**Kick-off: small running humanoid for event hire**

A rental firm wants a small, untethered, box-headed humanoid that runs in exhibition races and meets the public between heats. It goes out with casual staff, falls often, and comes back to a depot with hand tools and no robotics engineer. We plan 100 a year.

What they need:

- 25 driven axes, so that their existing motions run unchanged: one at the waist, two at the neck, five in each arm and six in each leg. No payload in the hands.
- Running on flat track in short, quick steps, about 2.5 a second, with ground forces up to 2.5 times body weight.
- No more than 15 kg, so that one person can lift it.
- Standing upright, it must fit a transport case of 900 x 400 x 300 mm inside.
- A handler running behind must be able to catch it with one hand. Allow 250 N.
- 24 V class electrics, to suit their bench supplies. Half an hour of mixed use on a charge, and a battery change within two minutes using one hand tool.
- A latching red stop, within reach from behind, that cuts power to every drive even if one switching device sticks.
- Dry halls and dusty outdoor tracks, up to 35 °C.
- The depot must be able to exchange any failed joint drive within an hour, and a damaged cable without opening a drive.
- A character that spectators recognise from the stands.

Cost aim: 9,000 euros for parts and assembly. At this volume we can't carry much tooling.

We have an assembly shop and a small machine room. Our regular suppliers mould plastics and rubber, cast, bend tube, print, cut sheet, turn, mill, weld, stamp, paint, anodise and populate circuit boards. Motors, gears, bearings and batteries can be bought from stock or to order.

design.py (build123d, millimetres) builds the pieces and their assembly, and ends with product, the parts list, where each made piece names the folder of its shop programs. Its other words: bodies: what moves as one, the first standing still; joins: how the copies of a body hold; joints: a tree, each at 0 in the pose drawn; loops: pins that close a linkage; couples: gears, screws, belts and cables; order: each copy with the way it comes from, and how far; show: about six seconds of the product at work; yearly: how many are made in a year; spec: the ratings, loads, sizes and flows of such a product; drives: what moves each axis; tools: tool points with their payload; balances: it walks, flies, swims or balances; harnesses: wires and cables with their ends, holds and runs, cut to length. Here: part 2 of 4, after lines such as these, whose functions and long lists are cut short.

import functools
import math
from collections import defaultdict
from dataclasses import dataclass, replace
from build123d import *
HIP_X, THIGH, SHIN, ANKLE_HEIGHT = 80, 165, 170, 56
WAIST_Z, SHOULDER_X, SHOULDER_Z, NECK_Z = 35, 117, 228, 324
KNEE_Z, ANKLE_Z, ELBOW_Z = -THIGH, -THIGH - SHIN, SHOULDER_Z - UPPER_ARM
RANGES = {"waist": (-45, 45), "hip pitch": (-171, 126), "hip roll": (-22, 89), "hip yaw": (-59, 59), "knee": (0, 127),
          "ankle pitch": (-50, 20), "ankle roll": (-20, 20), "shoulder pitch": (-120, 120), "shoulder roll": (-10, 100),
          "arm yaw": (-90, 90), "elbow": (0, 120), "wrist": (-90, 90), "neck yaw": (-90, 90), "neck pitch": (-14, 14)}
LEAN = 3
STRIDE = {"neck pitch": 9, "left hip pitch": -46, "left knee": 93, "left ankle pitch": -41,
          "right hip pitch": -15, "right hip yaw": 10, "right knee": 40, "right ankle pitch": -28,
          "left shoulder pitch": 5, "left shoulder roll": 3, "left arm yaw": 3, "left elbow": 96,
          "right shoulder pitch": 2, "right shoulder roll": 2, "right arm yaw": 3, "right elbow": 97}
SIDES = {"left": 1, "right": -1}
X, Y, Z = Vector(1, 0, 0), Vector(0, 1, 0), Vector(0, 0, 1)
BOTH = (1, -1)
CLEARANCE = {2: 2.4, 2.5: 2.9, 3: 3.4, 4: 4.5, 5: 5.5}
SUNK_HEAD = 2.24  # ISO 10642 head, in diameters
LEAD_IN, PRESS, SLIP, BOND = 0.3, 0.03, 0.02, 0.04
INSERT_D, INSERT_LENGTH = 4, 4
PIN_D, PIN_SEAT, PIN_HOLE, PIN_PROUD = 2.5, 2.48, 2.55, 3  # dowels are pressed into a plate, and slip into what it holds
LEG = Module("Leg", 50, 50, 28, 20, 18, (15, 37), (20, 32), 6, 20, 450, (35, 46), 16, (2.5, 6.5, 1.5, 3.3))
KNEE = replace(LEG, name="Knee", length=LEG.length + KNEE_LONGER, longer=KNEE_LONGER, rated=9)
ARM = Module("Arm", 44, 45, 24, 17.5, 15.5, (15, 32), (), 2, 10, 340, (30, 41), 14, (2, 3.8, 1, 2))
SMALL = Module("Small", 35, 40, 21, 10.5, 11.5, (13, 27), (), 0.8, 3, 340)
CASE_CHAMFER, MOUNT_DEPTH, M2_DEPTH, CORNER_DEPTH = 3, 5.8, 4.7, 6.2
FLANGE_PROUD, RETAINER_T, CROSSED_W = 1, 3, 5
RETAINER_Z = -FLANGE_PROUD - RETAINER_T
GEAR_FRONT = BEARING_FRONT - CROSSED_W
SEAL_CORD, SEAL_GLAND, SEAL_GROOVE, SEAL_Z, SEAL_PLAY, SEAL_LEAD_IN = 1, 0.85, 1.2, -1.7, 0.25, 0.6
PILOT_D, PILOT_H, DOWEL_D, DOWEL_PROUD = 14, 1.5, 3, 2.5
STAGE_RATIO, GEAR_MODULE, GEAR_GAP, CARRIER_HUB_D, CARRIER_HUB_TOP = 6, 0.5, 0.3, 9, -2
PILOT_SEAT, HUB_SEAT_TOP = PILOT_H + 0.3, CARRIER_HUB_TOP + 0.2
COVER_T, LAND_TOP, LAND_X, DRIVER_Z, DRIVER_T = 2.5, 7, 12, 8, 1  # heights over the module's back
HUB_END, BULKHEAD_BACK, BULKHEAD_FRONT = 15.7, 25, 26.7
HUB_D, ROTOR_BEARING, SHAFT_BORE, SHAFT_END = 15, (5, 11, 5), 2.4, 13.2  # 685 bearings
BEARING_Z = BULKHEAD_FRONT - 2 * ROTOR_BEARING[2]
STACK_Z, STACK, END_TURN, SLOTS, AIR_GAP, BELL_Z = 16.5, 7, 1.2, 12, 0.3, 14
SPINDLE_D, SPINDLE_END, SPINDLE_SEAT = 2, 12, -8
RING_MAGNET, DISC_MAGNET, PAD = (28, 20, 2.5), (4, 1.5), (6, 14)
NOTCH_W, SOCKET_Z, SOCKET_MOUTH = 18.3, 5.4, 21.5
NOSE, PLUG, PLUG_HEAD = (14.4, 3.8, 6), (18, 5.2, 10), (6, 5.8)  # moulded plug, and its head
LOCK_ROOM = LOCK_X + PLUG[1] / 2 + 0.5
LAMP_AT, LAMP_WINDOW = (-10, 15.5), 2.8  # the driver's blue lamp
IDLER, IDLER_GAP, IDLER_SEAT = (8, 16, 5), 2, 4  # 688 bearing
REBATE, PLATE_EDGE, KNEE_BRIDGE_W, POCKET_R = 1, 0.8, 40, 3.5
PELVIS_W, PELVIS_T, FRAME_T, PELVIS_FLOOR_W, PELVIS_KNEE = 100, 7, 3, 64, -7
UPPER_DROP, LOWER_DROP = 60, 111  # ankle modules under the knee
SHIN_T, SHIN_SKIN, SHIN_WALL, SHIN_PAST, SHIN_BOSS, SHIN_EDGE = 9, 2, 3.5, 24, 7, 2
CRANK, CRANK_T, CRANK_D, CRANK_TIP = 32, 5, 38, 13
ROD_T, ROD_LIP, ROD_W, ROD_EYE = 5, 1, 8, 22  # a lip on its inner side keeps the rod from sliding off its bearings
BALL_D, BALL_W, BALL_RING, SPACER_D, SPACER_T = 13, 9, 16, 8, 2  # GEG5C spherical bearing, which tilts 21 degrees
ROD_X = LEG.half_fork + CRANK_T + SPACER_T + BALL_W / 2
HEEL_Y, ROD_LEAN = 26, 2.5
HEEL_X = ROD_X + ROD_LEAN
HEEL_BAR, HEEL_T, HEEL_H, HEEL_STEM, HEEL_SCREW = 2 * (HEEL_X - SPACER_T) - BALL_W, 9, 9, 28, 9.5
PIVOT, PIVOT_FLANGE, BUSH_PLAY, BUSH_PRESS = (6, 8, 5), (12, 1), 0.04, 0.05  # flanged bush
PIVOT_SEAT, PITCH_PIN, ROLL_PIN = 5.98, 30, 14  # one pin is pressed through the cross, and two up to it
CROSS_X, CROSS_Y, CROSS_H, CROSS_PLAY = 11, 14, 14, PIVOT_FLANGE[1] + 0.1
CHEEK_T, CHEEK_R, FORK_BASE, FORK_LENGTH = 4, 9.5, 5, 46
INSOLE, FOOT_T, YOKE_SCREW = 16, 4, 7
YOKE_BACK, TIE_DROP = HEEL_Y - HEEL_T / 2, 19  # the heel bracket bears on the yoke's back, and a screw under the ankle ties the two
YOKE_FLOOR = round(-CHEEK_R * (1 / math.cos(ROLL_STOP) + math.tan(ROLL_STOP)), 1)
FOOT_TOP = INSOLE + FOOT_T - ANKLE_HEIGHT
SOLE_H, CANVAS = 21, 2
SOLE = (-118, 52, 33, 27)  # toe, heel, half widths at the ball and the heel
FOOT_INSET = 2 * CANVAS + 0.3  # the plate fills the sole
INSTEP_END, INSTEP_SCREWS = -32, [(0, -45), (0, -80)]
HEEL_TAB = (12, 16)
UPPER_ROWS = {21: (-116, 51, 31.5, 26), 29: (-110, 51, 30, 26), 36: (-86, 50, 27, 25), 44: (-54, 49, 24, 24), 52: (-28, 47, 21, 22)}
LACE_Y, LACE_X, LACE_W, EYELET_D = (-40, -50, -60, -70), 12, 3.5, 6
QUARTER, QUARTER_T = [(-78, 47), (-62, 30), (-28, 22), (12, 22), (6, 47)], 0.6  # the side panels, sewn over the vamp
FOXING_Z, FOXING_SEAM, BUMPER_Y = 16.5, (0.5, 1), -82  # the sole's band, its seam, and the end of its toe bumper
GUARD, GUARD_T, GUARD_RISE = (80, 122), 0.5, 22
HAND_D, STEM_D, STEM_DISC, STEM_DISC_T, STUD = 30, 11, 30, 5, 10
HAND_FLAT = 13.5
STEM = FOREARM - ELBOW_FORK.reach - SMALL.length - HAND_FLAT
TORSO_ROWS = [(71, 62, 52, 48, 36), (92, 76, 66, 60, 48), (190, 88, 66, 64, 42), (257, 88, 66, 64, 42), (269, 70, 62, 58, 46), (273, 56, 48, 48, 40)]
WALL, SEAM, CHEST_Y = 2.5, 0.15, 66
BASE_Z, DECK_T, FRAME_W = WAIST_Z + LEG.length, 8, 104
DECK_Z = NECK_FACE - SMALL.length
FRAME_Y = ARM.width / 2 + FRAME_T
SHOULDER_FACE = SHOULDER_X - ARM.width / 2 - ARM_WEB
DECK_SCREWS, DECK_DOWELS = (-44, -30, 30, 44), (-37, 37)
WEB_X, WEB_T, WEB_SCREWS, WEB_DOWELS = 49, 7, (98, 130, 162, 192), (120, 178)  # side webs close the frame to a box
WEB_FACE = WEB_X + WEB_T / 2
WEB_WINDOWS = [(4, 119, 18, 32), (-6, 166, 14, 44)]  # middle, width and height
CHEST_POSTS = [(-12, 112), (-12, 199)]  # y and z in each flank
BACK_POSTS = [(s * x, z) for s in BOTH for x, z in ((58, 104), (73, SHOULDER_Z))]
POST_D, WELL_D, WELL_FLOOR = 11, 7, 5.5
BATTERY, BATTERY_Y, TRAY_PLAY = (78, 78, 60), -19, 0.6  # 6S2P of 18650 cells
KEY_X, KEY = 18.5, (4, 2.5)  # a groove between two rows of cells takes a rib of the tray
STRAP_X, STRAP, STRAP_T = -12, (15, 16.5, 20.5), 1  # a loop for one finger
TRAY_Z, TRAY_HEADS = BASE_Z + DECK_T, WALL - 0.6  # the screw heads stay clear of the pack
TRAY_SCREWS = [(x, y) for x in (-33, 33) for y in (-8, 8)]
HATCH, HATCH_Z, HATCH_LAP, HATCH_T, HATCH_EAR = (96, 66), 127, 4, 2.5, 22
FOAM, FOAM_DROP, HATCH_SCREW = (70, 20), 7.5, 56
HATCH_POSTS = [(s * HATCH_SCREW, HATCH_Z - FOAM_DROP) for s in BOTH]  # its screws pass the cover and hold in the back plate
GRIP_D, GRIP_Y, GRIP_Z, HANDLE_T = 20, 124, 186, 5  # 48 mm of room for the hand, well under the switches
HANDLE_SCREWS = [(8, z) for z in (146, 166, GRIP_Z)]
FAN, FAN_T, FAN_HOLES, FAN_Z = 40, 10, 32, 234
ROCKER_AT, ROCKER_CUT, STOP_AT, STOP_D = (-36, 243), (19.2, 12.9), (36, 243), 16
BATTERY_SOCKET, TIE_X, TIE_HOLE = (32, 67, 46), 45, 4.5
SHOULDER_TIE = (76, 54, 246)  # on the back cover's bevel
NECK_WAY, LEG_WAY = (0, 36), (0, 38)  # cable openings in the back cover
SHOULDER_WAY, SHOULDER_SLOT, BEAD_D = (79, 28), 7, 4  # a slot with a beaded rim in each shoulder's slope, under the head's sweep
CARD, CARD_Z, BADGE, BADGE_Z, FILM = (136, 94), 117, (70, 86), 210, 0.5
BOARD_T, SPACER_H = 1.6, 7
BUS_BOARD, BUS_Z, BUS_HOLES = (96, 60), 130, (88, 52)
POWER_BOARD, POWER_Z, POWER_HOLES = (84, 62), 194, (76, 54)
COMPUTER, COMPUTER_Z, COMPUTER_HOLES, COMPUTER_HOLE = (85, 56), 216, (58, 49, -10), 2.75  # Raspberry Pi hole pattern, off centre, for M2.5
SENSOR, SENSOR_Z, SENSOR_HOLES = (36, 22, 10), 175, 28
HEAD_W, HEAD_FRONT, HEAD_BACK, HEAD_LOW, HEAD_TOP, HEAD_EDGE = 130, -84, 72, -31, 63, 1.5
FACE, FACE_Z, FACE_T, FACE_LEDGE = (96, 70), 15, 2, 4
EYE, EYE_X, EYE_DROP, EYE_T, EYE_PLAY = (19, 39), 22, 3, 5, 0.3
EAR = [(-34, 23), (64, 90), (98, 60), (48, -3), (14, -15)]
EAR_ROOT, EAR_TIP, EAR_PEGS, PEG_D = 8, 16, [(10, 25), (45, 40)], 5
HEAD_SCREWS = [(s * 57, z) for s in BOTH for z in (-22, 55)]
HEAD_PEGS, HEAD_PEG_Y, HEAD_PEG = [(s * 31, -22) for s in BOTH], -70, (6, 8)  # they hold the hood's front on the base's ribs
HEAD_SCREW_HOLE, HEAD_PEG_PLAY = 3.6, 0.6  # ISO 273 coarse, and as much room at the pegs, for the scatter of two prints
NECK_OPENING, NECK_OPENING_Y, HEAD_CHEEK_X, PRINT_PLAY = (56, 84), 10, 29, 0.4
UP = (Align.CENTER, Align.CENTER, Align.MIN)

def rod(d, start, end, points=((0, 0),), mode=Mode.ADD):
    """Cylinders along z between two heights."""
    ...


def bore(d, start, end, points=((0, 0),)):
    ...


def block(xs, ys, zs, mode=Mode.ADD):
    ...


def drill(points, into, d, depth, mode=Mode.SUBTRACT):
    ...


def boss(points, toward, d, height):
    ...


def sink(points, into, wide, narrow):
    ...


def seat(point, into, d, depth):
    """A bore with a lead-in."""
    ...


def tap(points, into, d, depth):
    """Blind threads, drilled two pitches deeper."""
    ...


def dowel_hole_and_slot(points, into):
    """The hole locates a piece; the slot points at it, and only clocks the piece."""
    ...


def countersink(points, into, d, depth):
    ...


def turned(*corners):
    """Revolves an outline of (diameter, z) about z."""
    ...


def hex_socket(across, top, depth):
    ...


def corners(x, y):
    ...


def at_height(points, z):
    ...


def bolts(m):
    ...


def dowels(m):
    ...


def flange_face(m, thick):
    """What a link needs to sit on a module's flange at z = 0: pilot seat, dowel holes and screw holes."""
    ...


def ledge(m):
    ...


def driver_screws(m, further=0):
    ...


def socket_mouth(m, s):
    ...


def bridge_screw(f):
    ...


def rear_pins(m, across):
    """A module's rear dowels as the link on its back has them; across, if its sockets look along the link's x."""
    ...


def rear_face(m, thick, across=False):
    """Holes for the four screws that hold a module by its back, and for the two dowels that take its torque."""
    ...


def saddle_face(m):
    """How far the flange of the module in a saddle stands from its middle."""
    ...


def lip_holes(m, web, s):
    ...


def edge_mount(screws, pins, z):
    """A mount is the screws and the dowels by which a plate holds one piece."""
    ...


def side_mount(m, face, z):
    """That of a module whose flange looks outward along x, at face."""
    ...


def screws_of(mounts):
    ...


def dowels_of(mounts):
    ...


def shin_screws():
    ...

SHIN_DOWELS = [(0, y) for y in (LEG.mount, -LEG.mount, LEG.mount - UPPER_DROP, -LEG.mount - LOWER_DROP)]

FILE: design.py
FORK_TOP = SHIN - LOWER_DROP - LEG.width / 2


def fork_screws():
    return corners(LEG.half_fork - LEG.rows_x[0], LEG.mount)


def cheek_outline(plane, reach):
    """A round end about the pivot, and a leg that runs up (or down) to a base."""
    with BuildSketch(plane) as outline:
        Circle(CHEEK_R)
        with Locations((0, reach / 2)):
            Rectangle(2 * CHEEK_R, abs(reach))
    return outline.sketch


def make_ankle_fork():
    """Hangs under the lower module; the pitch axis is x."""
    half = CROSS_X + CHEEK_T
    with BuildPart() as fork:
        extrude(cheek_outline(Plane.YZ, FORK_TOP), half, both=True)
        block((-CROSS_X, CROSS_X), (-CHEEK_R, CHEEK_R), (-CHEEK_R, FORK_TOP), Mode.SUBTRACT)
        block((-half, half), (-FORK_LENGTH / 2, FORK_LENGTH / 2), (FORK_TOP - FORK_BASE, FORK_TOP))
        for s in BOTH:
            seat((s * half, 0, 0), X * -s, PIVOT[1], CHEEK_T)
        countersink(at_height(fork_screws(), FORK_TOP - FORK_BASE), Z, 3, FORK_BASE)
    return fork.part


def make_ankle_cross():
    with BuildPart() as cross:
        with BuildSketch():
            RectangleRounded(2 * (CROSS_X - CROSS_PLAY), 2 * (CROSS_Y - CROSS_PLAY), 4)
        extrude(amount=CROSS_H / 2, both=True)
        for out, reach in ((X, CROSS_X), (Y, CROSS_Y)):
            drill([out * reach], -out, PIVOT_SEAT, 2 * reach)
            for s in BOTH:
                sink([out * (s * (reach - CROSS_PLAY))], out * -s, PIVOT_SEAT + 2 * LEAD_IN, PIVOT_SEAT)
    return cross.part


def make_foot_yoke():
    """Stands on the foot plate, and its thicker rear cheek backs the heel bracket; the roll axis is y."""
    front = CROSS_Y + CHEEK_T
    with BuildPart() as yoke:
        extrude(cheek_outline(Plane.XZ.offset(-YOKE_BACK), FOOT_TOP), YOKE_BACK + front)
        block((-CHEEK_R, CHEEK_R), (-CROSS_Y, CROSS_Y), (YOKE_FLOOR, CHEEK_R), Mode.SUBTRACT)
        for out, reach in ((-Y, front), (Y, YOKE_BACK)):
            seat(out * reach, -out, PIVOT[1], reach - CROSS_Y)
        tap([(0, s * YOKE_SCREW, FOOT_TOP) for s in BOTH], Z, 4, 9.2)
        tap([(0, YOKE_BACK, -TIE_DROP)], -Y, 5, 12.5)
    return yoke.part


def make_heel_bracket():
    """A bar for both rods on a stem that is screwed to the yoke and the foot plate. y = 0 is the ankle's height."""
    with BuildPart() as bracket:
        with BuildSketch() as outline:
            Rectangle(HEEL_BAR, HEEL_H)
            Rectangle(HEEL_STEM, -FOOT_TOP, align=(Align.CENTER, Align.MAX))
            fillet([v for v in outline.vertices() if abs(v.X) < HEEL_STEM / 2 + 1 and v.Y > FOOT_TOP + 1], POCKET_R + 1)
        extrude(amount=HEEL_T / 2, both=True)
        drill([(0, -TIE_DROP, -HEEL_T / 2)], Z, CLEARANCE[5], HEEL_T)
        for s in BOTH:
            tap([(s * HEEL_BAR / 2, 0, 0)], X * -s, 5, 10.5)
        tap([(s * HEEL_SCREW, FOOT_TOP, 0) for s in BOTH], Y, 4, 9.2)
    return bracket.part


FOOT_SCREWS = [(0, s * YOKE_SCREW) for s in BOTH] + [(s * HEEL_SCREW, HEEL_Y) for s in BOTH]


def make_foot_plate():
    with BuildPart() as plate:
        extrude(footprint(0, SOLE, FOOT_INSET), FOOT_T)
        countersink(at_height(INSTEP_SCREWS, 0), Z, 3, FOOT_T)
        countersink(at_height(FOOT_SCREWS, 0), Z, 4, FOOT_T)
    return plate.part


def make_ankle_bush():
    with BuildPart() as bush:
        rod(PIVOT[1] + BUSH_PRESS, 0, PIVOT[2])
        rod(PIVOT_FLANGE[0], PIVOT[2] - PIVOT_FLANGE[1], PIVOT[2])
        bore(PIVOT[0] + BUSH_PLAY, 0, PIVOT[2])
    return bush.part


def footprint(z, row, inset=0):
    toe, heel, ball, back = row[0] + inset, row[1] - inset, row[2] - inset, row[3] - inset
    length = heel - toe
    side = [(0.7 * ball, toe + 0.08 * length), (ball, toe + 0.3 * length), (back, toe + 0.65 * length), (0.85 * back, toe + 0.91 * length)]
    with BuildSketch(Plane.XY.offset(z)) as outline:
        with BuildLine():
            Spline((0, heel), *[(-x, y) for x, y in side[::-1]], (0, toe), *side, periodic=True)
        make_face()
    return outline.sketch


def make_shoe_sole():
    with BuildPart() as bumper:
        extrude(footprint(4, SOLE, -QUARTER_T), FOXING_Z - 5)
        split(bisect_by=Plane.XZ.offset(-BUMPER_Y))
    with BuildPart() as sole:
        extrude(footprint(0, SOLE), SOLE_H)
        fillet(sole.edges().group_by(Axis.Z)[0], 3)
        extrude(footprint(FOXING_Z, SOLE, -CANVAS) - footprint(FOXING_Z, SOLE, FOXING_SEAM[0]), FOXING_SEAM[1], mode=Mode.SUBTRACT)
        add(bumper.part)
        extrude(footprint(INSOLE, SOLE, 2 * CANVAS), SOLE_H, mode=Mode.SUBTRACT)
    return sole.part


def shoe_last(lift=0, inset=0, mode=Mode.ADD):
    loft([footprint(z + lift, row, inset) for z, row in UPPER_ROWS.items()], mode=mode)


def shoe_room(inset, mode=Mode.ADD):
    loft([footprint(z + (1 if z == max(UPPER_ROWS) else -1), row, inset) for z, row in UPPER_ROWS.items()], mode=mode)


def make_shoe_upper():
    collar, (_, heel, _, _) = max(UPPER_ROWS.items())
    with BuildPart() as quarters:
        with BuildSketch(Plane.YZ):
            with BuildLine():
                ThreePointArc(*QUARTER[:3])
                Polyline(*QUARTER[2:], QUARTER[0])
            make_face()
        extrude(amount=SOLE[2], both=True)
        shoe_last(inset=-QUARTER_T, mode=Mode.INTERSECT)
    with BuildPart() as upper:
        shoe_last()
        add(quarters.part)
        shoe_room(CANVAS, Mode.SUBTRACT)
        with BuildSketch(Plane.XZ.offset(-heel - 0.5)):
            with Locations((0, collar + HEEL_TAB[1] / 2 - 2)):
                RectangleRounded(HEEL_TAB[0], HEEL_TAB[1] + 4, 2)
        extrude(amount=CANVAS)
    return upper.part


def make_instep():
    """Fills the shoe from the toe to the tongue, so that the laces draw the sole up against the foot plate."""
    with BuildPart() as instep:
        shoe_room(CANVAS + 0.1)
        extrude(footprint(0, SOLE, FOOT_INSET), ANKLE_HEIGHT, mode=Mode.INTERSECT)
        split(bisect_by=Plane.XZ.offset(-INSTEP_END))
        with BuildSketch(Plane.XY.offset(INSOLE + FOOT_T)):
            with Locations((0, sum(y for _, y in INSTEP_SCREWS) / 2)):
                with GridLocations(24, 1, 2, 1):
                    SlotOverall(52, 14, rotation=90)
        extrude(amount=10, mode=Mode.SUBTRACT)
        drill(at_height(INSTEP_SCREWS, INSOLE + FOOT_T), Z, INSERT_D, INSERT_LENGTH + 3)
    return instep.part


def make_shoe_lace():
    with BuildPart() as lace:
        with BuildSketch():
            for y in LACE_Y:
                with Locations((0, y)):
                    Rectangle(2 * LACE_X + LACE_W, LACE_W)
                    with GridLocations(2 * LACE_X, 1, 2, 1):
                        Circle(EYELET_D / 2)
            for a, b in zip(LACE_Y, LACE_Y[1:]):
                Polygon((-LACE_X, a + 1), (-LACE_X, a + 1 - LACE_W), (LACE_X, b - 1), (LACE_X, b - 1 + LACE_W), align=None)
        extrude(amount=ANKLE_HEIGHT)
        shoe_last(1.5, mode=Mode.INTERSECT)
        shoe_last(inset=-QUARTER_T, mode=Mode.SUBTRACT)
    return lace.part


def film(size, radius, thick=FILM):
    with BuildPart() as sheet:
        with BuildSketch():
            RectangleRounded(*size, radius)
        extrude(amount=thick)
    return sheet.part


def make_knee_guard(): return film(GUARD, 4, GUARD_T)


# ======== Hand
def stem_outline():
    """Diameter and height of each corner, from the stud's tip to the disc."""
    return [(4.6, STEM + STUD), (6, STEM + STUD - 0.7), (6, STEM + 2), (4.6, STEM + 2), (4.6, STEM), (STEM_D, STEM), (STEM_D, STEM_DISC_T + 1),
            (STEM_D + 2, STEM_DISC_T), (STEM_DISC - 1, STEM_DISC_T), (STEM_DISC, STEM_DISC_T - 0.5), (STEM_DISC, 0)]


def make_hand_stem():
    with BuildPart() as stem:
        turned((0, STEM + STUD), *stem_outline(), (0, 0))
        flange_face(SMALL, STEM_DISC_T)
    return stem.part


def make_hand_ball():
    with BuildPart() as ball:
        with Locations((0, 0, HAND_FLAT)):
            Sphere(HAND_D / 2)
        split(bisect_by=Plane.XY)
        bore(6, 0, STUD + 2)
    return ball.part


# ======== Torso frame; its upright plates are drawn with y as the height
def deck(m):
    Box(FRAME_W, ARM.width, DECK_T, align=UP)
    rear_face(m, DECK_T)
    for s in BOTH:
        tap([(x, s * ARM.width / 2, DECK_T / 2) for x in DECK_SCREWS], Y * -s, 3, MOUNT_DEPTH)
        dowel_hole_and_slot([(x, s * ARM.width / 2, DECK_T / 2) for x in DECK_DOWELS], Y * -s)


def make_torso_base():
    with BuildPart() as base:
        with BuildSketch():
            Rectangle(LEG.width - 2, LEG.width)
        extrude(amount=DECK_T)
        deck(LEG)
        fillet([e for e in base.edges().filter_by(Axis.Z) if abs(abs(e.center().X) - LEG.width / 2 + 1) < 1e-4 and abs(e.center().Y) < LEG.width / 2 - 1], 2.2)
        bore(3, 0, DECK_T, TRAY_SCREWS)
        bore(TIE_HOLE, 0, DECK_T, [(s * TIE_X, 0) for s in BOTH])
    return base.part


def make_torso_top():
    with BuildPart() as top:
        deck(SMALL)
    return top.part


FRAME_MOUNTS = {"base": edge_mount(DECK_SCREWS, DECK_DOWELS, BASE_Z + DECK_T / 2), "top": edge_mount(DECK_SCREWS, DECK_DOWELS, DECK_Z - DECK_T / 2),
                **{f"{side} shoulder": side_mount(ARM, s * SHOULDER_FACE, SHOULDER_Z) for side, s in SIDES.items()},
                **{f"{side} web": ([(s * WEB_X, z) for z in WEB_SCREWS], [(s * WEB_X, z) for z in WEB_DOWELS]) for side, s in SIDES.items()}}
BACK_DOWELS = FRAME_MOUNTS["base"][1]  # the front plate places every piece; the back plate is located on the base alone


def make_side_web():
    """Its x is the robot's y. It takes the frame's fore-and-aft load, and carries the handle and the chest cover."""
    low, high = TRAY_Z + 1.5, SHOULDER_Z - ARM.width / 2 - 0.5
    with BuildPart() as web:
        with BuildSketch():
            with Locations((0, (low + high) / 2)):
                Rectangle(ARM.width, high - low)
            for y, z, *size in WEB_WINDOWS:
                with Locations((y, z)):
                    RectangleRounded(*size, POCKET_R + 2, mode=Mode.SUBTRACT)
        extrude(amount=WEB_T / 2, both=True)
        bore(3, -WEB_T, WEB_T, CHEST_POSTS)
        bore(4, -WEB_T, WEB_T, HANDLE_SCREWS)
        for s in BOTH:
            tap([(s * ARM.width / 2, z, 0) for z in WEB_SCREWS], X * -s, 3, MOUNT_DEPTH)
            dowel_hole_and_slot([(s * ARM.width / 2, z, 0) for z in WEB_DOWELS], X * -s)
    return web.part


def board_holes(spacing, z=0):
    """spacing: across, up, and the pattern's offset across if it has one."""
    return [(x + sum(spacing[2:]), z + y) for x, y in corners(spacing[0] / 2, spacing[1] / 2)]


def frame_outline(windows, ears=False):
    """A T that reaches both shoulder modules, with slots for their plugs, ears for cover and hatch, and a notch over the base's tongue."""
    low = SHOULDER_Z - ARM.width / 2
    with BuildSketch() as outline:
        with Locations((0, BASE_Z)):
            Rectangle(FRAME_W, DECK_Z - BASE_Z, align=(Align.CENTER, Align.MIN))
        with Locations((0, SHOULDER_Z)):
            Rectangle(2 * (SHOULDER_FACE - ARM.rows_y[0] + 5), ARM.width)
        if ears:
            x, z = BACK_POSTS[0]
            with Locations((0, (z + WEB_SCREWS[1]) / 2)):
                Rectangle(2 * x + POST_D, WEB_SCREWS[1] - z + POST_D)
        fillet(outline.vertices(), 2)
        with Locations((0, BASE_Z)):
            Rectangle(LEG.width + 3, 2 * DECK_T + 0.4, mode=Mode.SUBTRACT)
        with Locations(*[(s * (SHOULDER_FACE + ARM.back(SOCKET_Z)), SHOULDER_Z) for s in BOTH]):
            RectangleRounded(PLUG[1] + 2, 2 * LOCK_ROOM, 2, mode=Mode.SUBTRACT)
        for z, width, height in windows:
            with Locations((0, z)):
                RectangleRounded(width, height, 3, mode=Mode.SUBTRACT)
    return outline.sketch


def make_front_plate():
    with BuildPart() as plate:
        extrude(frame_outline([(BUS_Z, 68, 44), (COMPUTER_Z, 60, 38)]), FRAME_T)
        bore(CLEARANCE[3], 0, FRAME_T, screws_of(FRAME_MOUNTS))
        bore(PIN_SEAT, 0, FRAME_T, dowels_of(FRAME_MOUNTS))
        bore(3, 0, FRAME_T, board_holes(BUS_HOLES, BUS_Z) + [(s * SENSOR_HOLES / 2, SENSOR_Z) for s in BOTH])
        bore(2.5, 0, FRAME_T, board_holes(COMPUTER_HOLES, COMPUTER_Z))
    return plate.part


TRAY_W, TRAY_H = BATTERY[0] + 2 * (TRAY_PLAY + WALL), BATTERY[2] + 2 * (TRAY_PLAY + WALL)


def make_back_plate():
    windows = [(TRAY_Z + TRAY_H / 2 + 0.5, TRAY_W + 3, TRAY_H + 2), (POWER_Z - 7, 56, 24), (SHOULDER_Z + 2, 60, 30)]
    with BuildPart() as plate:
        extrude(frame_outline(windows, ears=True), FRAME_T)
        bore(CLEARANCE[3], 0, FRAME_T, screws_of(FRAME_MOUNTS))
        bore(PIN_SEAT, 0, FRAME_T, BACK_DOWELS)
        bore(3, 0, FRAME_T, board_holes(POWER_HOLES, POWER_Z) + BACK_POSTS)
        bore(4, 0, FRAME_T, HATCH_POSTS)
    return plate.part


def make_handle_arm():
    """Its x is the robot's y. It lies on a side web, and reaches out through the back cover."""
    r, (y, low) = GRIP_D / 2, HANDLE_SCREWS[0]
    with BuildPart() as arm:
        with BuildSketch() as outline:
            Polygon((y - r, low - r), (y + r, low - r), (y + r, GRIP_Z - r), (GRIP_Y, GRIP_Z - r), (GRIP_Y, GRIP_Z + r), (y - r, GRIP_Z + r), align=None)
            fillet([v for v in outline.vertices() if v.X < GRIP_Y - 1], 7)
            with Locations((GRIP_Y, GRIP_Z)):
                Circle(r)
        extrude(amount=HANDLE_T)
        bore(CLEARANCE[4], 0, HANDLE_T, HANDLE_SCREWS)
        bore(CLEARANCE[5], 0, HANDLE_T, [(GRIP_Y, GRIP_Z)])
    return arm.part


def make_handle():
    with BuildPart() as handle:
        rod(GRIP_D, -WEB_FACE, WEB_FACE)
        for s in BOTH:
            tap([Z * (s * WEB_FACE)], Z * -s, 5, 12.5)
    return handle.part


def make_battery_tray():
    """A sleeve, open to the back, on the torso's base."""
    inside = TRAY_W / 2 - WALL
    with BuildPart() as tray:
        block((-TRAY_W / 2, TRAY_W / 2), (BATTERY_Y - WALL, FRAME_Y + 6), (0, TRAY_H))
        block((-inside, inside), (BATTERY_Y, CHEST_Y), (WALL, TRAY_H - WALL), Mode.SUBTRACT)
        chamfer(tray.faces().sort_by(Axis.Y)[-1].inner_wires()[0].edges(), 1)
        block((10 - inside, inside - 10), (BATTERY_Y - WALL, BATTERY_Y), (12, TRAY_H - 12), Mode.SUBTRACT)
        with Locations((KEY_X, BATTERY_Y, TRAY_H - WALL)):
            Box(KEY[0] - 2 * TRAY_PLAY, FRAME_Y + 4 - BATTERY_Y, KEY[1] + TRAY_PLAY, align=(Align.CENTER, Align.MIN, Align.MAX))
        countersink(at_height(TRAY_SCREWS, TRAY_HEADS), -Z, 3, WALL)
        bore(WELL_D + 1, TRAY_HEADS, TRAY_H, TRAY_SCREWS)
    return tray.part


# ======== Torso covers
@functools.cache
def torso_body(wall=0):
    with BuildPart() as body:
        for k, (z, wide, deep, chest, flank) in enumerate(TORSO_ROWS):
            lift = wall * (1, 0.4, 0, -0.5, -0.8, -1)[k]
            inset = wall * (0.6, 1, 1, 1, 0.6, 0.3)[k]
            quarter = [(wide - inset, flank - 0.4 * inset), (chest - 0.4 * inset, deep - inset)]
            half = quarter + [(-x, y) for x, y in quarter[::-1]]
            with BuildSketch(Plane.XY.offset(z + lift)):
                Polygon(*half, *[(-x, -y) for x, y in half], align=None)
        loft(ruled=True)
    return body.part


def torso_shell(s):
    """The half on the side s of y, round the posts that are there, with openings for waist, neck and shoulders."""
    add(torso_body(WALL / 2), mode=Mode.INTERSECT)
    add(torso_body() - torso_body(WALL))
    block((-SHOULDER_X, SHOULDER_X), (s * SEAM, -s * 2 * CHEST_Y), (0, NECK_Z), Mode.SUBTRACT)
    for m, heights in ((LEG, (WAIST_Z, BASE_Z)), (SMALL, (DECK_Z, NECK_Z))):
        half = m.width / 2 + 1
        block((-half, half), (-half, half), heights, Mode.SUBTRACT)
    half = ARM.width / 2 + 0.5
    block((-SHOULDER_X, SHOULDER_X), (-half, half), (SHOULDER_Z - half, SHOULDER_Z + half), Mode.SUBTRACT)


def make_chest_cover():
    with BuildPart() as cover:
        for s in BOTH:
            boss([(s * WEB_FACE, y, z) for y, z in CHEST_POSTS], X * s, POST_D, WEB_FACE)
        torso_shell(-1)
        for s in BOTH:
            drill([(s * (WEB_FACE + WELL_FLOOR), y, z) for y, z in CHEST_POSTS], X * s, WELL_D, WEB_FACE)
            drill([(s * WEB_FACE, y, z) for y, z in CHEST_POSTS], X * s, CLEARANCE[3], WELL_FLOOR)
        with BuildSketch(Plane.XY.offset(TORSO_ROWS[0][0])):  # air inlet
            with Locations((0, -40)):
                with GridLocations(8, 1, 9, 1):
                    SlotOverall(16, 4, rotation=90)
        extrude(amount=WALL + 1, mode=Mode.SUBTRACT)
    return cover.part


def battery_throat(wall, mode):
    """A funnel from the hatch to the tray's mouth."""
    mouths = []
    for y, z, (width, height) in ((FRAME_Y + 6.5, TRAY_Z + TRAY_H / 2, (TRAY_W - 2 * WALL + 0.6, TRAY_H - 2 * WALL + 0.6)), (CHEST_Y - 1, HATCH_Z, HATCH)):
        with BuildSketch(Plane((0, y, z), x_dir=X, z_dir=Y)) as mouth:
            RectangleRounded(width + 2 * wall, height + 2 * wall, 3 + wall)
        mouths.append(mouth.sketch)
    loft(mouths, ruled=True, mode=mode)


def shoulder_slot(s):
    """Open to the seam, so that the cover goes on round the cable. The rim is a round bead."""
    (z0, x0, *_), (z1, x1, *_) = TORSO_ROWS[3:5]
    (x, end), out = SHOULDER_WAY, Vector(s * (z1 - z0), 0, x0 - x1)
    wall = Plane((s * x, 0, z0 + (z1 - z0) * (x - x0) / (x1 - x0)), x_dir=Y, z_dir=out).offset(-WALL / 2)
    half = (SHOULDER_SLOT + BEAD_D) / 2
    with BuildSketch(wall) as slot:
        SlotCenterToCenter(2 * end, 2 * half)
    extrude(slot.sketch, WALL, both=True, mode=Mode.SUBTRACT)
    with BuildLine(wall) as rim:
        Line((SEAM, half), (end, half))
        ThreePointArc((end, half), (end + half, 0), (end, -half))
        Line((end, -half), (SEAM, -half))
    with BuildSketch(Plane(wall.from_local_coords((SEAM, half)), z_dir=Y)) as bead:
        Circle(BEAD_D / 2)
    sweep(bead.sketch, rim.wire())

def make_back_cover():
    outside = Plane(Y * CHEST_Y, x_dir=-X, z_dir=Y)
    with BuildPart() as cover:
        boss([(x, FRAME_Y, z) for x, z in BACK_POSTS + HATCH_POSTS], Y, POST_D, CHEST_Y)
        torso_shell(1)
        battery_throat(1.5, Mode.ADD)
        battery_throat(0, Mode.SUBTRACT)
        block((BATTERY_SOCKET[0], HATCH[0] / 2 + 2), (FRAME_Y, CHEST_Y - WALL), (HATCH_Z, HATCH_Z + HATCH[1] / 2 + 2), Mode.SUBTRACT)  # for the battery lead
        drill([(x, FRAME_Y + WELL_FLOOR, z) for x, z in BACK_POSTS], Y, WELL_D, CHEST_Y)
        drill([(x, FRAME_Y, z) for x, z in BACK_POSTS], Y, CLEARANCE[3], WELL_FLOOR)
        drill([(x, FRAME_Y, z) for x, z in HATCH_POSTS], Y, CLEARANCE[4], CHEST_Y)
        with BuildSketch(outside):
            with Locations((0, FAN_Z)):
                with GridLocations(1, 5, 1, 7):
                    Rectangle(FAN, 3)
                Circle(FAN / 2 - 2, mode=Mode.INTERSECT)
            with Locations((0, HATCH_Z)):
                RectangleRounded(*HATCH, 3)
            with Locations(ROCKER_AT):
                Rectangle(*ROCKER_CUT)
            with Locations(STOP_AT):
                Circle(STOP_D / 2 + 0.1)
        extrude(amount=-WALL - 1, mode=Mode.SUBTRACT)
        drill([(x, CHEST_Y, z) for x, z in board_holes((FAN_HOLES, FAN_HOLES), FAN_Z)], -Y, CLEARANCE[3], WALL)
        for s in BOTH:
            shoulder_slot(s)
            drill([Vector(s * SHOULDER_TIE[0], *SHOULDER_TIE[1:]) + Vector(s, -1, 0) * (3 * k) for k in BOTH], (-s, -1, 0), TIE_HOLE - 1, 2 * WALL)
        block((-12, 12), (0, NECK_WAY[1]), (DECK_Z, NECK_Z), Mode.SUBTRACT)
        block((-LEG.width / 2 - 1, LEG.width / 2 + 1), (0, LEG_WAY[1] + 8), (WAIST_Z, BASE_Z), Mode.SUBTRACT)
        with Locations(*[(s * (WEB_FACE + HANDLE_T / 2), CHEST_Y, GRIP_Z) for s in BOTH]):
            Box(HANDLE_T + 1, 4 * WALL, GRIP_D + 1, mode=Mode.SUBTRACT)
    return cover.part


def make_battery_hatch():
    """z = 0 lies on the back cover. Through its foam it holds the pack in the tray; in a backward fall it springs 4 mm, and stops the pack's 2.6 J with 1.4 kN."""
    with BuildPart() as hatch:
        with BuildSketch() as outline:
            Rectangle(HATCH[0] + 2 * HATCH_LAP, HATCH[1] + 2 * HATCH_LAP)
            with Locations((0, -FOAM_DROP)):
                Rectangle(2 * HATCH_SCREW + POST_D, HATCH_EAR)
            fillet(outline.vertices(), 4.5)
        extrude(amount=HATCH_T)
        bore(CLEARANCE[4], 0, HATCH_T, [(x, z - HATCH_Z) for x, z in HATCH_POSTS])
    return hatch.part


def make_number_card(): return film(CARD, 1)


def make_badge():
    half, top = BADGE[0] / 2, BADGE[1] / 2
    with BuildPart() as badge:
        with BuildSketch():
            with BuildLine():
                ThreePointArc((half, top - 8), (0, top), (-half, top - 8))
                for s in BOTH:
                    Line((s * half, top - 8), (s * half, 0))
                    TangentArc((s * half, 0), (0, -top), tangent=(0, -1))
            make_face()
        extrude(amount=FILM)
    return badge.part


# ======== Boards and bought electrics
def bare_board(size, holes, d=3.2):
    with BuildPart() as board:
        with BuildSketch():
            RectangleRounded(*size, 3)
        extrude(amount=BOARD_T)
        bore(d, 0, BOARD_T, board_holes(holes))
    return board.part


def make_bus_board(): return bare_board(BUS_BOARD, BUS_HOLES)
def make_power_board(): return bare_board(POWER_BOARD, POWER_HOLES)


USB_AT, COMPUTER_POWER, COMPUTER_DATA, HEADER_H = (32, 28), (-24, -22), (9, -23), 7
USB_PLUG, USB_H = (12, 4.5, 10), BOARD_T + 7  # USB-A


def make_computer():
    with BuildPart() as computer:
        add(bare_board(COMPUTER, COMPUTER_HOLES, COMPUTER_HOLE))
        block((-30, 10), (-14, 22), (BOARD_T, BOARD_T + 4))
        with Locations((-10, 4, BOARD_T + 4)):
            with GridLocations(5.5, 1, 8, 1):
                Box(1.5, 36, 12, align=UP)
        block((USB_AT[0] - 7, USB_AT[0] + 7), (USB_AT[1] - 17, USB_AT[1]), (BOARD_T, BOARD_T + 15))
        with Locations((*USB_AT, USB_H)):
            Box(USB_PLUG[0], 2 * USB_PLUG[2], USB_PLUG[1] - PRESS, mode=Mode.SUBTRACT)
        block((COMPUTER[0] / 2 - 21, COMPUTER[0] / 2), (-12, 4), (BOARD_T, BOARD_T + 13))
        with Locations((*COMPUTER_POWER, BOARD_T), (*COMPUTER_DATA, BOARD_T)):
            Box(10, 7, HEADER_H, align=UP)
    return computer.part


def make_receiver():
    with BuildPart() as receiver:
        add(film((14, 7), 1.5, 7))
        Box(*USB_PLUG, align=(Align.CENTER, Align.CENTER, Align.MAX))
    return receiver.part


def make_inertial_sensor():
    with BuildPart() as sensor:
        Box(*SENSOR[:2], FRAME_T, align=UP)
        Box(SENSOR[1] - 2, *SENSOR[1:], align=UP)
        bore(CLEARANCE[3], 0, FRAME_T, [(s * SENSOR_HOLES / 2, 0) for s in BOTH])
    return sensor.part


def make_battery():
    with BuildPart() as pack:
        Box(*BATTERY, align=(Align.CENTER, Align.MIN, Align.MIN))
        fillet(pack.edges().filter_by(Axis.Y), 4)
        block((-BATTERY[0], BATTERY[0]), (BATTERY_SOCKET[1], BATTERY[1]), (BATTERY[2] / 2, BATTERY[2]), Mode.SUBTRACT)
        with Locations((KEY_X, 0, BATTERY[2])):
            Box(KEY[0], BATTERY[1], KEY[1], align=(Align.CENTER, Align.MIN, Align.MAX), mode=Mode.SUBTRACT)
    return pack.part


def make_battery_strap():
    width, reach, height = STRAP
    with BuildPart() as strap:
        with BuildSketch(Plane.YZ.offset(STRAP_X)):
            with Locations((BATTERY_SOCKET[1], BATTERY[2] - 1 - height / 2)):
                RectangleRounded(2 * reach, height, 5)
                RectangleRounded(2 * (reach - STRAP_T), height - 2 * STRAP_T, 5 - STRAP_T, mode=Mode.SUBTRACT)
                Rectangle(reach, height, align=(Align.MAX, Align.CENTER), mode=Mode.SUBTRACT)
        extrude(amount=width / 2, both=True)
    return strap.part


def make_fan():
    with BuildPart() as fan:
        with BuildSketch():
            RectangleRounded(FAN, FAN, 3)
            Circle(FAN / 2 - 1.5, mode=Mode.SUBTRACT)
            Circle(9)
            with PolarLocations(FAN / 3, 7):
                Rectangle(12.5, 1.2, rotation=20)
        extrude(amount=FAN_T)
        bore(CLEARANCE[3], 0, FAN_T, board_holes((FAN_HOLES, FAN_HOLES)))
    return fan.part


def make_main_switch():
    with BuildPart() as switch:
        Box(21, 15, 2, align=UP)
        block((-9.5, 9.5), (-6.35, 6.35), (-11, 0))
        with BuildSketch(Plane.XZ):
            Polygon((-8.3, 2), (8.3, 2), (8.3, 5), (-8.3, 3), align=None)
        extrude(amount=5, both=True)
        for s in BOTH:
            block((s * 3.1, s * 3.9), (-2.4, 2.4), (-17.1, -11))
    return switch.part


STOP_DEPTH = 20


def make_stop_button():
    with BuildPart() as button:
        turned((0, -STOP_DEPTH), (STOP_D, -STOP_DEPTH), (STOP_D, 0), (20, 0), (20, 3), (12, 3), (12, 8), (24, 8), (24, 13), (18, 16), (0, 16))
        for s in BOTH:
            block((s * 3.25, s * 3.75), (-1.4, 1.4), (-STOP_DEPTH - 6, -STOP_DEPTH))
        block((-3.75, 3.75), (4.6, 6.4), (-STOP_DEPTH - 1.5, -STOP_DEPTH))  # the link that puts its two contacts in series
    return button.part


def make_stop_button_nut():
    with BuildPart() as nut:
        with BuildSketch():
            RegularPolygon(9.5, 6, major_radius=False)
            Circle(STOP_D / 2, mode=Mode.SUBTRACT)
        extrude(amount=3)
    return nut.part


# ======== Head
def make_head_hood():
    """Crown, sides and face; it slides on from the front."""
    half = HEAD_W / 2
    with BuildPart() as hood:
        block((-half, half), (HEAD_FRONT, HEAD_BACK), (HEAD_LOW, HEAD_TOP))
        fillet([e for e in hood.edges() if e.center().Y < HEAD_BACK - 1 and e.center().Z > HEAD_LOW + 1], HEAD_EDGE)
        block((WALL - half, half - WALL), (HEAD_FRONT + WALL, HEAD_BACK), (HEAD_LOW, HEAD_TOP - WALL), Mode.SUBTRACT)
        for grow, depth, mode in ((FACE_LEDGE, FACE_T + 2, Mode.ADD), (PRINT_PLAY, FACE_T, Mode.SUBTRACT), (-FACE_LEDGE, FACE_T + 2, Mode.SUBTRACT)):
            with BuildSketch(Plane.XZ.offset(-HEAD_FRONT)):
                with Locations((0, FACE_Z)):
                    RectangleRounded(FACE[0] + 2 * grow, FACE[1] + 2 * grow, 2)
            extrude(amount=-depth, mode=mode)
        for x, z in HEAD_SCREWS:
            with Locations((x, HEAD_BACK - WALL, z)):
                Box(12, 10, 12, align=(Align.CENTER, Align.MAX, Align.CENTER))
        drill([(x, HEAD_BACK - WALL, z) for x, z in HEAD_SCREWS], -Y, INSERT_D, INSERT_LENGTH + 3)
        for x, z in HEAD_PEGS:
            block((x - 6, x + 6), (HEAD_FRONT + WALL, HEAD_PEG_Y - PRINT_PLAY), (z - 6, z + 6))
        drill([(x, HEAD_PEG_Y, z) for x, z in HEAD_PEGS], -Y, HEAD_PEG[0] + HEAD_PEG_PLAY, HEAD_PEG[1] + 1)
        for s in BOTH:
            drill([(s * half, y, z) for y, z in EAR_PEGS], X * -s, PEG_D + PRINT_PLAY, WALL)
    return hood.part


def make_head_base():
    """Floor and back wall, braced by two ribs that reach the crown; the neck's pitch flange carries one of them."""
    half, top, face = HEAD_W / 2 - WALL - PRINT_PLAY, HEAD_TOP - WALL - PRINT_PLAY, saddle_face(SMALL)
    rib = [(HEAD_PEG_Y, HEAD_LOW), (HEAD_BACK, HEAD_LOW), (HEAD_BACK, top), (40, top), (-16, 20), (HEAD_PEG_Y, -16)]
    with BuildPart() as hub:
        rod(STEM_DISC + 4, 0, HEAD_CHEEK_X + CHEEK_T - face)
        bore(STEM_DISC - 1, STEM_DISC_T, HEAD_CHEEK_X + CHEEK_T - face)
        bore(PILOT_D + PRINT_PLAY, 0, PILOT_SEAT)
        bore(DOWEL_D + PRINT_PLAY, 0, STEM_DISC_T, dowels(SMALL))
        bore(CLEARANCE[3], 0, STEM_DISC_T, bolts(SMALL))
    with BuildPart() as base:
        block((-half, half), (HEAD_FRONT + WALL + PRINT_PLAY, HEAD_BACK), (HEAD_LOW, HEAD_LOW + WALL))
        block((-half, half), (HEAD_BACK - WALL, HEAD_BACK), (HEAD_LOW, top))
        with BuildSketch(Plane.XY.offset(HEAD_LOW)):
            with Locations((0, NECK_OPENING_Y)):
                RectangleRounded(*NECK_OPENING, 8)
        extrude(amount=WALL, mode=Mode.SUBTRACT)
        with BuildSketch(Plane.YZ.offset(HEAD_CHEEK_X)):
            Polygon(*rib, align=None)
            Circle(STEM_DISC / 2, mode=Mode.SUBTRACT)
        extrude(amount=CHEEK_T)
        with BuildSketch(Plane.YZ.offset(-HEAD_CHEEK_X)):
            Polygon(*rib, align=None)
            Circle(STEM_DISC / 2, mode=Mode.SUBTRACT)
        extrude(amount=-WALL)
        x, z = max(HEAD_SCREWS)
        block((-half, half), (HEAD_BACK - 20, HEAD_BACK), (z - 6.5 - WALL, z - 6.5))  # a shelf ties the upper screws to the ribs
        for s in BOTH:
            block((s * (x - 6.5 - WALL), s * (x - 6.5)), (HEAD_BACK - 20, HEAD_BACK), (z - 6.5, top))
        roots = [(x, HEAD_PEG_Y, z) for x, z in HEAD_PEGS]
        boss(roots, Y, HEAD_PEG[0] + 4, 12)
        boss(roots, -Y, *HEAD_PEG)
        chamfer([e for e in base.edges().filter_by(GeomType.CIRCLE) if abs(e.arc_center.Y - HEAD_PEG_Y + HEAD_PEG[1]) < 1e-4], 1)
        drill([(x, HEAD_BACK, z) for x, z in HEAD_SCREWS], -Y, HEAD_SCREW_HOLE, WALL)
        add(hub.part.moved(Plane.YZ.offset(face).location))
    return base.part


def ear_body(inset):
    """A wedge that thickens toward its tip."""
    heights = [z for _, z in EAR]
    with BuildPart() as wedge:
        with BuildSketch(Plane.YZ) as outline:
            Polygon(*EAR[::-1], align=None)
            fillet(outline.vertices(), 3)
            if inset:
                offset(amount=-inset)
        extrude(amount=EAR_TIP)
        split(bisect_by=Plane((EAR_ROOT - inset, 0, min(heights)), z_dir=(min(heights) - max(heights), 0, EAR_TIP - EAR_ROOT)))
    return wedge.part


def make_left_ear():
    """Hollow where the head's side closes it."""
    with BuildPart() as room:
        add(ear_body(2))
        block((0, EAR_TIP), (HEAD_FRONT, HEAD_BACK - 4), (HEAD_LOW, HEAD_TOP - 4), Mode.INTERSECT)
    with BuildPart() as ear:
        add(ear_body(0))
        add(room.part, mode=Mode.SUBTRACT)
        boss([(0, y, z) for y, z in EAR_PEGS], X, PEG_D + 4, EAR_TIP)
        add(ear_body(0), mode=Mode.INTERSECT)
        boss([(0, y, z) for y, z in EAR_PEGS], -X, PEG_D, WALL)
    return ear.part


def make_right_ear():
    with BuildPart() as ear:
        add(make_left_ear())
        mirror(about=Plane.YZ, mode=Mode.REPLACE)
    return ear.part


def make_face_panel():
    with BuildPart() as panel:
        with BuildSketch():
            RectangleRounded(*FACE, 2)
            with Locations(*[(s * EYE_X, -EYE_DROP) for s in BOTH]):
                RectangleRounded(EYE[0] + EYE_PLAY, EYE[1] + EYE_PLAY, 1.5, mode=Mode.SUBTRACT)
        extrude(amount=FACE_T)
    return panel.part


def make_eye(): return film(EYE, 1.5, EYE_T)


# ======== Screws
def make_insert():
    with BuildPart() as insert:
        rod(INSERT_D, 0, -INSERT_LENGTH)
        bore(3, 0, -INSERT_LENGTH)
    return insert.part


def make_fan_nut():
    with BuildPart() as nut:
        with BuildSketch():
            RegularPolygon(2.75, 6, major_radius=False)
        extrude(amount=2.4)
        rod(5.2, 0, 4)
        bore(3, 0, 4)
    return nut.part


def make_screw(standard, d, length):
    with BuildPart() as screw:
        tip = [(d, 0.1 * d - length), (0.8 * d, -length), (0, -length)]
        if standard == "ISO10642":
            turned((0, 0), (SUNK_HEAD * d, 0), (d, (1 - SUNK_HEAD) * d / 2), *tip)
            hex_socket(0.64 * d, 0, 0.4 * d)
        elif standard == "ISO7380":
            turned((0, 0.55 * d), (d, 0.55 * d), (1.6 * d, 0.3 * d), (1.9 * d, 0.08 * d), (1.9 * d, 0), (d, 0), *tip)
            hex_socket(0.64 * d, 0.55 * d, 0.35 * d)
        else:
            turned((0, d), (1.5 * d + 1, d), (1.5 * d + 1, 0), (d, 0), *tip)
            hex_socket(0.8 * d, d, 0.55 * d)
    return screw.part


# ======== Joints, copies and the order of assembly. Places are given on the upright robot, and posed by their body.
SOLE_EDGE = 0.9
HIP_HEIGHT = (SOLE_EDGE + ANKLE_HEIGHT + THIGH * math.cos(math.radians(LEAN + STRIDE["right hip pitch"]))
              + SHIN * math.cos(math.radians(LEAN + STRIDE["right hip pitch"] + STRIDE["right knee"])))
pose = {"pelvis": Pos(0, 0, HIP_HEIGHT) * Rot(LEAN, 0, 0)}
places, bodies = defaultdict(list), defaultdict(list, pelvis=[])
# Every screw in aluminium or steel is set with medium thread locker; joins name it only at pivots and flange centres
joints, joins, couples, loops, drives, modules = [], [], [], [], [], {}


def frame(origin, z, y):
    return Plane(origin, x_dir=Vector(y).cross(Vector(z)), z_dir=z).location


def along(place, way):
    return (place * Pos(way)).position - place.position


def point(body, p):
    return [round(v, 4) for v in (pose[body] * Pos(p)).position]


def direction(body, way):
    return [round(v, 6) for v in along(pose[body], Vector(way))]


def hinge(name, on, moves, at, axis, angle=None, **more):
    angle = STRIDE.get(name, 0) if angle is None else angle
    pose[moves] = pose[on] * Location(at, axis, angle) * Pos(-Vector(at))
    joint = {"name": name, "type": "hinge", "on": on, "moves": moves, "at": point(on, at), "axis": direction(on, axis), **more}
    if limits := RANGES.get(name.removeprefix("left ").removeprefix("right ")):
        joint["range"] = [end - angle for end in limits]
    joints.append(joint)


class Group:
    """Steps that build one sub-assembly."""

    def __init__(self, name):
        self.name, self.steps = name, []

    def put(self, pieces, body, place, travel=15, way=Z, points=((0, 0, 0),)):
        """Copies of one piece, or the parts of one unit on their bodies, come in from way, taken in place's own axes."""
        names = []
        for piece, carrier in zip(*((pieces, body) if isinstance(pieces, tuple) else ([pieces], [body]))):
            for p in points:
                places[piece].append(pose[carrier if isinstance(body, str) else body[0]] * place * Pos(p))
                names.append(f"{piece}-{len(places[piece])}")
                bodies[carrier].append(names[-1])
        self.step(names, body if isinstance(body, str) else body[0], along(place, way), travel)
        return names[0] if len(names) == 1 else names

    def step(self, names, body, way, travel):
        first = not any("put" in s for s in self.steps)
        self.steps.append({"put": names} if first else {"put": names, "from": direction(body, way), "travel": travel})

    def screw(self, size, body, place, points, z):
        return self.put(size, body, place, int(size.rpartition("x")[2]) + 3, points=at_height(points, z))

    def take(self, group, body, way=Z, travel=30):
        self.steps.append({"group": group.name, "steps": group.steps})
        self.step(["@" + group.name], body, way, travel)


FLIP = Rot(180, 0, 0)


def family(m):
    """Whose gears, output, driver, covers and plugs a module shares."""
    return LEG.name if m in (LEG, KNEE) else ARM.name


def module(joint, m, fixed, turning, case, flange, stub=False, by_back=False):
    """A joint module: its case lies at case on the body fixed, its flange at flange on the body turning."""
    g, n = Group(f"{joint} module"), family(m)
    rotor, middle = f"{joint} rotor", f"{joint} first stage"
    for name in (rotor, middle):
        hinge(name, fixed, name, (case * Pos(0, 0, m.ahead(BULKHEAD_BACK))).position, along(case, Z))
    at = lambda height: case * Pos(0, 0, m.back(height))
    housing = g.put(f"{m.name} case", fixed, case)
    races = [g.put(("Rotor bearing outer", "Rotor bearing inner"), (fixed, rotor), at(BEARING_Z + k * ROTOR_BEARING[2]), 35) for k in range(m.rotor_bearings)]
    stator = g.put(f"{m.name} stator", fixed, case, 30, -Z)
    g.put(f"{n} thrust plate", fixed, at(BULKHEAD_FRONT + m.longer), 30)
    ring = g.put(f"{n} ring gear", fixed, case, 30)
    sun = g.put(f"{m.name} sun shaft", rotor, case, 40)
    bell = g.put(f"{m.name} rotor", rotor, case, 30, -Z)
    ring_magnet = g.put("Rotor encoder magnet", rotor, at(BELL_Z - RING_MAGNET[2]), way=-Z)
    first = g.put(f"{n} first carrier", middle, case, 30)
    out = Group(f"{joint} output")
    carrier = out.put(f"{n} output carrier", turning, flange)
    spindle = out.put(f"{m.name} encoder spindle", turning, flange * Pos(0, 0, m.back(SPINDLE_END)), way=-Z)
    inner, outer = out.put((f"{n} output bearing inner", f"{n} output bearing outer"), (turning, fixed), flange * Pos(0, 0, GEAR_FRONT))
    disc = out.put(f"{n} flange", turning, flange)
    out.put(f"{n} output seal", turning, flange * Pos(0, 0, SEAL_Z))
    centre_screw = out.screw("Sunk screw M4x8", turning, flange, [(0, 0)], PILOT_H)
    g.take(out, fixed, along(case, Z), 40)
    g.put(f"{n} retainer", fixed, case * Pos(0, 0, RETAINER_Z))
    g.screw("Sunk screw M2.5x8", fixed, case, corners(m.corner, m.corner), -FLANGE_PROUD)
    target = Group(f"{joint} magnet")
    cup = target.put("Magnet cup", turning, flange * Pos(0, 0, m.back(SPINDLE_END)))
    magnet = target.put("Output encoder magnet", turning, flange * Pos(0, 0, m.back(SPINDLE_END - DISC_MAGNET[1])), way=-Z)
    g.take(target, fixed, along(case, -Z), 15)
    driver = Group(f"{joint} driver")
    board = driver.put(f"{n} driver", fixed, at(DRIVER_Z))
    sockets = {s: driver.put("Module socket", fixed, case * socket_mouth(m, s), way=-Y) for s in BOTH}
    g.take(driver, fixed, along(case, -Z), 15)
    g.screw("Cap screw M2x5", fixed, at(DRIVER_Z) * FLIP, [(x, -y) for x, y in driver_screws(m)], 0)
    pads = g.put("Gap pad", fixed, at(LAND_TOP), way=-Z, points=[X * s * (ledge(m) / 2 - 2 - PAD[0] / 2) - Y * 2 for s in BOTH])
    cover = g.put(f"{n} stub cover" if stub else f"{n} cover", fixed, at(0), way=-Z)
    lens = g.put("Light pipe", fixed, at(0) * Pos(*LAMP_AT), 10, -Z)
    if not by_back:
        g.screw("Sunk screw M2.5x8", fixed, at(0) * FLIP, corners(m.corner, m.corner), 0)
    pressed = [(ring, housing), (bell, sun), (spindle, carrier)] + [p for o, i in races for p in ((o, housing), (i, sun))]
    glued = [(outer, housing), (inner, disc), (carrier, disc), (centre_screw, carrier), (stator, housing), (ring_magnet, bell), (lens, cover)]
    glued += [(magnet, cup), (cup, spindle), *((pad, board) for pad in pads)]
    joins.extend([[*p, "press"] for p in pressed] + [[*p, "glue"] for p in glued] + [[p, board, "solder"] for p in (stator, *sockets.values())])
    axis = next(j for j in joints if j["name"] == joint)
    sense = round(Vector(axis["axis"]).dot(Vector(direction(fixed, along(case, Z))))) * (1 if axis["on"] == fixed else -1)
    couples.append({"follows": rotor, "drive": middle, "ratio": STAGE_RATIO, "between": [sun, first], "unit": True})
    couples.append({"follows": middle, "drive": joint, "ratio": sense * STAGE_RATIO, "between": [first, carrier], "unit": True})
    modules[joint] = {"size": m, "body": fixed, "place": case, "sockets": sockets, "by": [stator, bell], "group": g}
    return g


def actuator(joint, fixed, turning, case, flange):
    """A bought actuator of the smallest size."""
    g = Group(f"{joint} actuator")
    parts = [Group("").put("Small actuator case", fixed, case), Group("").put("Small actuator output", turning, flange)]
    g.steps.append({"put": parts})
    modules[joint] = {"size": SMALL, "body": fixed, "place": case, "sockets": dict.fromkeys(BOTH, parts[0]), "by": parts}
    return g


def flange_screws(g, m, body, place, thick):
    g.screw(f"Sunk screw M3x{2 * math.ceil((thick + 5) / 2)}", body, place, bolts(m), thick)


def back_screws(g, m, body, place, thick):
    g.screw(f"Sunk screw M2.5x{thick + 8}", body, place, corners(m.corner, m.corner), thick)


def dowelled(g, piece, body, place, points, proud=PIN_PROUD):
    """Dowels are pressed into a plate's face z = 0, and find their holes as it goes on."""
    plate = Group(f"{piece.lower()} {len(places[piece]) + 1}")
    name = plate.put(piece, body, place)
    pins = plate.put("Short dowel" if proud == PIN_PROUD else "Long dowel", body, place, 8, -Z, at_height(points, -proud))
    joins.extend([pin, name, "press"] for pin in pins)
    g.take(plate, body, along(place, Z), 15)


def fit_on_back(g, piece, m, body, place, thick, across=False):
    dowelled(g, piece, body, place, rear_pins(m, across), COVER_T + PIN_PROUD)
    back_screws(g, m, body, place, thick)


def in_saddle(m, web, place):
    return place * frame((saddle_face(m), 0, web + m.width / 2), X, Y)


def fit_saddle(g, piece, m, web, body, place, held):
    """The saddle goes on its flange, then the module goes between its lips."""
    g.put(piece, body, place)
    flange_screws(g, m, body, place, web)
    g.take(held, body, along(place, Z))
    for s in BOTH:
        lip = frame((0, 0, 0), Y * s, Z)
        g.put("Sunk screw M3x8", body, place * lip, 11, points=[(lip.inverse() * Pos(p)).position for p in lip_holes(m, web, s)])


def fit_fork(g, kind, f, body, inside, plate, carried=None):
    """Drive plate and idler plate close round a module, and are screwed to the bridge."""
    screws = [(x, bridge_screw(f)) for x in f.screws]
    g.put(f"{kind} drive plate", body, plate)
    flange_screws(g, f.module, body, plate, f.thick)
    g.take(carried, body, along(plate, -Z), 90)
    g.screw("Sunk screw M3x10", body, plate, screws, f.thick)
    far = plate * Pos(0, 0, -f.module.length - IDLER_GAP) * Rot(0, 180, 0)
    idler = Group(f"{body} idler")
    side = idler.put(f"{kind} idler plate", body, far)
    outer, _ = idler.put(("Idler bearing outer", "Idler bearing inner"), (body, inside), far * Pos(0, 0, IDLER_SEAT - IDLER[2]), way=-Z)
    joins.append([outer, side, "press"])
    g.take(idler, body, along(far, Z), 15)
    g.screw("Sunk screw M3x10", body, far, screws, f.thick)


def bushes(g, body, yoke, centre, axis, reach):
    """Two bushes, with their flanges toward the cross."""
    for s in BOTH:
        joins.append([g.put("Ankle bush", body, frame(centre + axis * (s * (reach + CHEEK_T)), axis * -s, Z), 8), yoke, "press"])


def build_foot(side, s):
    cross, foot, ankle = f"{side} ankle cross", f"{side} foot", Vector(s * HIP_X, 0, ANKLE_Z)
    g = Group(foot)
    yoke = g.put("Foot yoke", foot, Pos(ankle))
    bushes(g, foot, yoke, ankle, Y, CROSS_Y)
    spider = g.put("Ankle cross", cross, Pos(ankle), 20)
    for way in (Y, -Y):
        joins.append([g.put("Ankle roll pin", cross, frame(ankle + way * (CROSS_Y + CHEEK_T - ROLL_PIN), way, Z), 20), spider, "press"])
    under = Pos(ankle + Z * (INSOLE - ANKLE_HEIGHT))
    plate = g.put("Foot plate", foot, under, way=-Z)
    g.screw("Sunk screw M4x12", foot, under * Rot(0, 180, 0), FOOT_SCREWS[:2], 0)
    g.put("Heel bracket", foot, frame(ankle + Y * HEEL_Y, -Y, Z), way=-Z)
    g.screw("Cap screw M5x20", foot, frame(ankle + Y * YOKE_BACK, Y, Z), [(0, -TIE_DROP)], HEEL_T)
    g.screw("Sunk screw M4x12", foot, under * Rot(0, 180, 0), FOOT_SCREWS[2:], 0)
    last = Group(f"{side} instep")
    inserts(last, foot, under * Pos(Z * FOOT_T) * Rot(0, 180, 0), INSTEP_SCREWS, last.put("Instep", foot, Pos(ankle - Z * ANKLE_HEIGHT)))
    g.take(last, foot)
    g.screw("Sunk screw M3x8", foot, under * Rot(0, 180, 0), INSTEP_SCREWS, 0)
    sole, upper, lace = g.put(("Shoe sole", "Shoe upper", "Shoe lace"), (foot,) * 3, Pos(ankle - Z * ANKLE_HEIGHT), 45, -Z)
    joins.extend([[plate, sole, "glue"], [upper, sole, "glue"], [lace, upper, "sew"]])
    return g


def linkage(pitch, length):
    """The angles of a crank and of its rod over +y, seen from the side, at this pitch of the foot."""
    y, z = HEEL_Y * math.cos(math.radians(pitch)), HEEL_Y * math.sin(math.radians(pitch)) - length
    span = math.hypot(y, z)
    crank = math.atan2(z, y) + math.acos((CRANK ** 2 + span ** 2 + ROD_LEAN ** 2 - length ** 2) / (2 * CRANK * span))
    return math.degrees(crank), math.degrees(math.atan2(CRANK * math.sin(crank) - z, CRANK * math.cos(crank) - y))


def build_shin(side, s, knee_plate):
    """Knee and ankle modules in their channel; two cranks and rods pitch and roll the foot."""
    thigh, shin, cross, foot = (f"{side} {n}" for n in ("thigh", "shin", "ankle cross", "foot"))
    knee, ankle = Vector(s * HIP_X, 0, KNEE_Z), Vector(s * HIP_X, 0, ANKLE_Z)
    g = Group(shin)
    units = [module(f"{side} knee", KNEE, shin, thigh, frame(knee_plate.position, X * s, Z), knee_plate, stub=True)]
    cranks = []
    for level, out, drop, piece in (("upper", X * s, UPPER_DROP, "Long rod"), ("lower", X * -s, LOWER_DROP, "Short rod")):
        name, link, centre = f"{side} {level} crank", Group(f"{side} {level} rod"), knee - Z * drop
        upright, posed = (linkage(pitch, SHIN - drop) for pitch in (0, STRIDE[f"{side} ankle pitch"]))
        arm, turn = Y.rotate(Axis.X, upright[0]) * CRANK, posed[0] - upright[0]
        heel, tip = ankle + Y * HEEL_Y + out * HEEL_X, centre + arm + out * ROD_X
        hinge(name, shin, name, centre + out * LEG.half_fork, X, turn)
        hinge(link.name, name, link.name, tip, X, posed[1] - upright[1] - turn, type="ball", range=[-21, 21])
        loops.append({"between": [link.name, foot], "type": "ball", "at": point(foot, heel), "axis": direction(foot, X)})
        crank = frame(centre + out * LEG.half_fork, out, arm)
        units.append(module(name, LEG, shin, name, frame(crank.position, out, Y), crank))
        cranks.append((name, crank, out, piece, link, heel, tip))
    channel = frame(knee - Y * (LEG.width / 2), -Y, Z)
    dowelled(g, "Shin", shin, channel, SHIN_DOWELS)
    for k, unit in enumerate(units):
        g.take(unit, shin, Y)
        g.screw("Sunk screw M3x14", shin, channel, shin_screws()[4 * k:4 * k + 4], SHIN_T)
    fork = g.put("Ankle fork", shin, Pos(ankle), way=-Z)
    g.screw("Sunk screw M3x10", shin, Pos(ankle) * FLIP, fork_screws(), FORK_BASE - FORK_TOP)
    bushes(g, shin, fork, ankle, X, CROSS_X)
    for name, crank, *_ in cranks:
        g.put("Crank", name, crank)
        flange_screws(g, LEG, name, crank, CRANK_T)
    g.take(build_foot(side, s), shin, -Z)
    joins.append([g.put("Ankle pitch pin", cross, frame(ankle - X * (PITCH_PIN / 2), X, Z), 35), bodies[cross][0], "press"])
    for name, _, out, piece, link, heel, tip in cranks:
        up = (tip - heel).normalized()
        square = out - up * up.dot(out)
        bar = link.put(piece, link.name, frame(heel, square, up) * Pos(0, 0, -ROD_T / 2 - ROD_LIP))
        ends = ((foot, frame(heel, out, Z)), (name, frame(tip, out, Z)))
        for body, place in ends:
            race = Group("").put("Rod bearing race", link.name, frame(place.position, square, up))
            link.step([race, Group("").put("Rod bearing ball", body, place)], link.name, square.normalized(), 15)
            joins.append([race, bar, "press"])
            g.put("Ball spacer", body, place * Pos(0, 0, -BALL_W / 2 - SPACER_T))
        g.take(link, shin, out)
        for body, place in ends:
            size, host = ("Cap screw M5x20", "Heel bracket") if body == foot else ("Cap screw M5x16", "Crank")
            joins.append([g.screw(size, body, place, [(0, 0)], BALL_W / 2), next(c for c in bodies[body] if c.startswith(host)), "glue"])
    return g
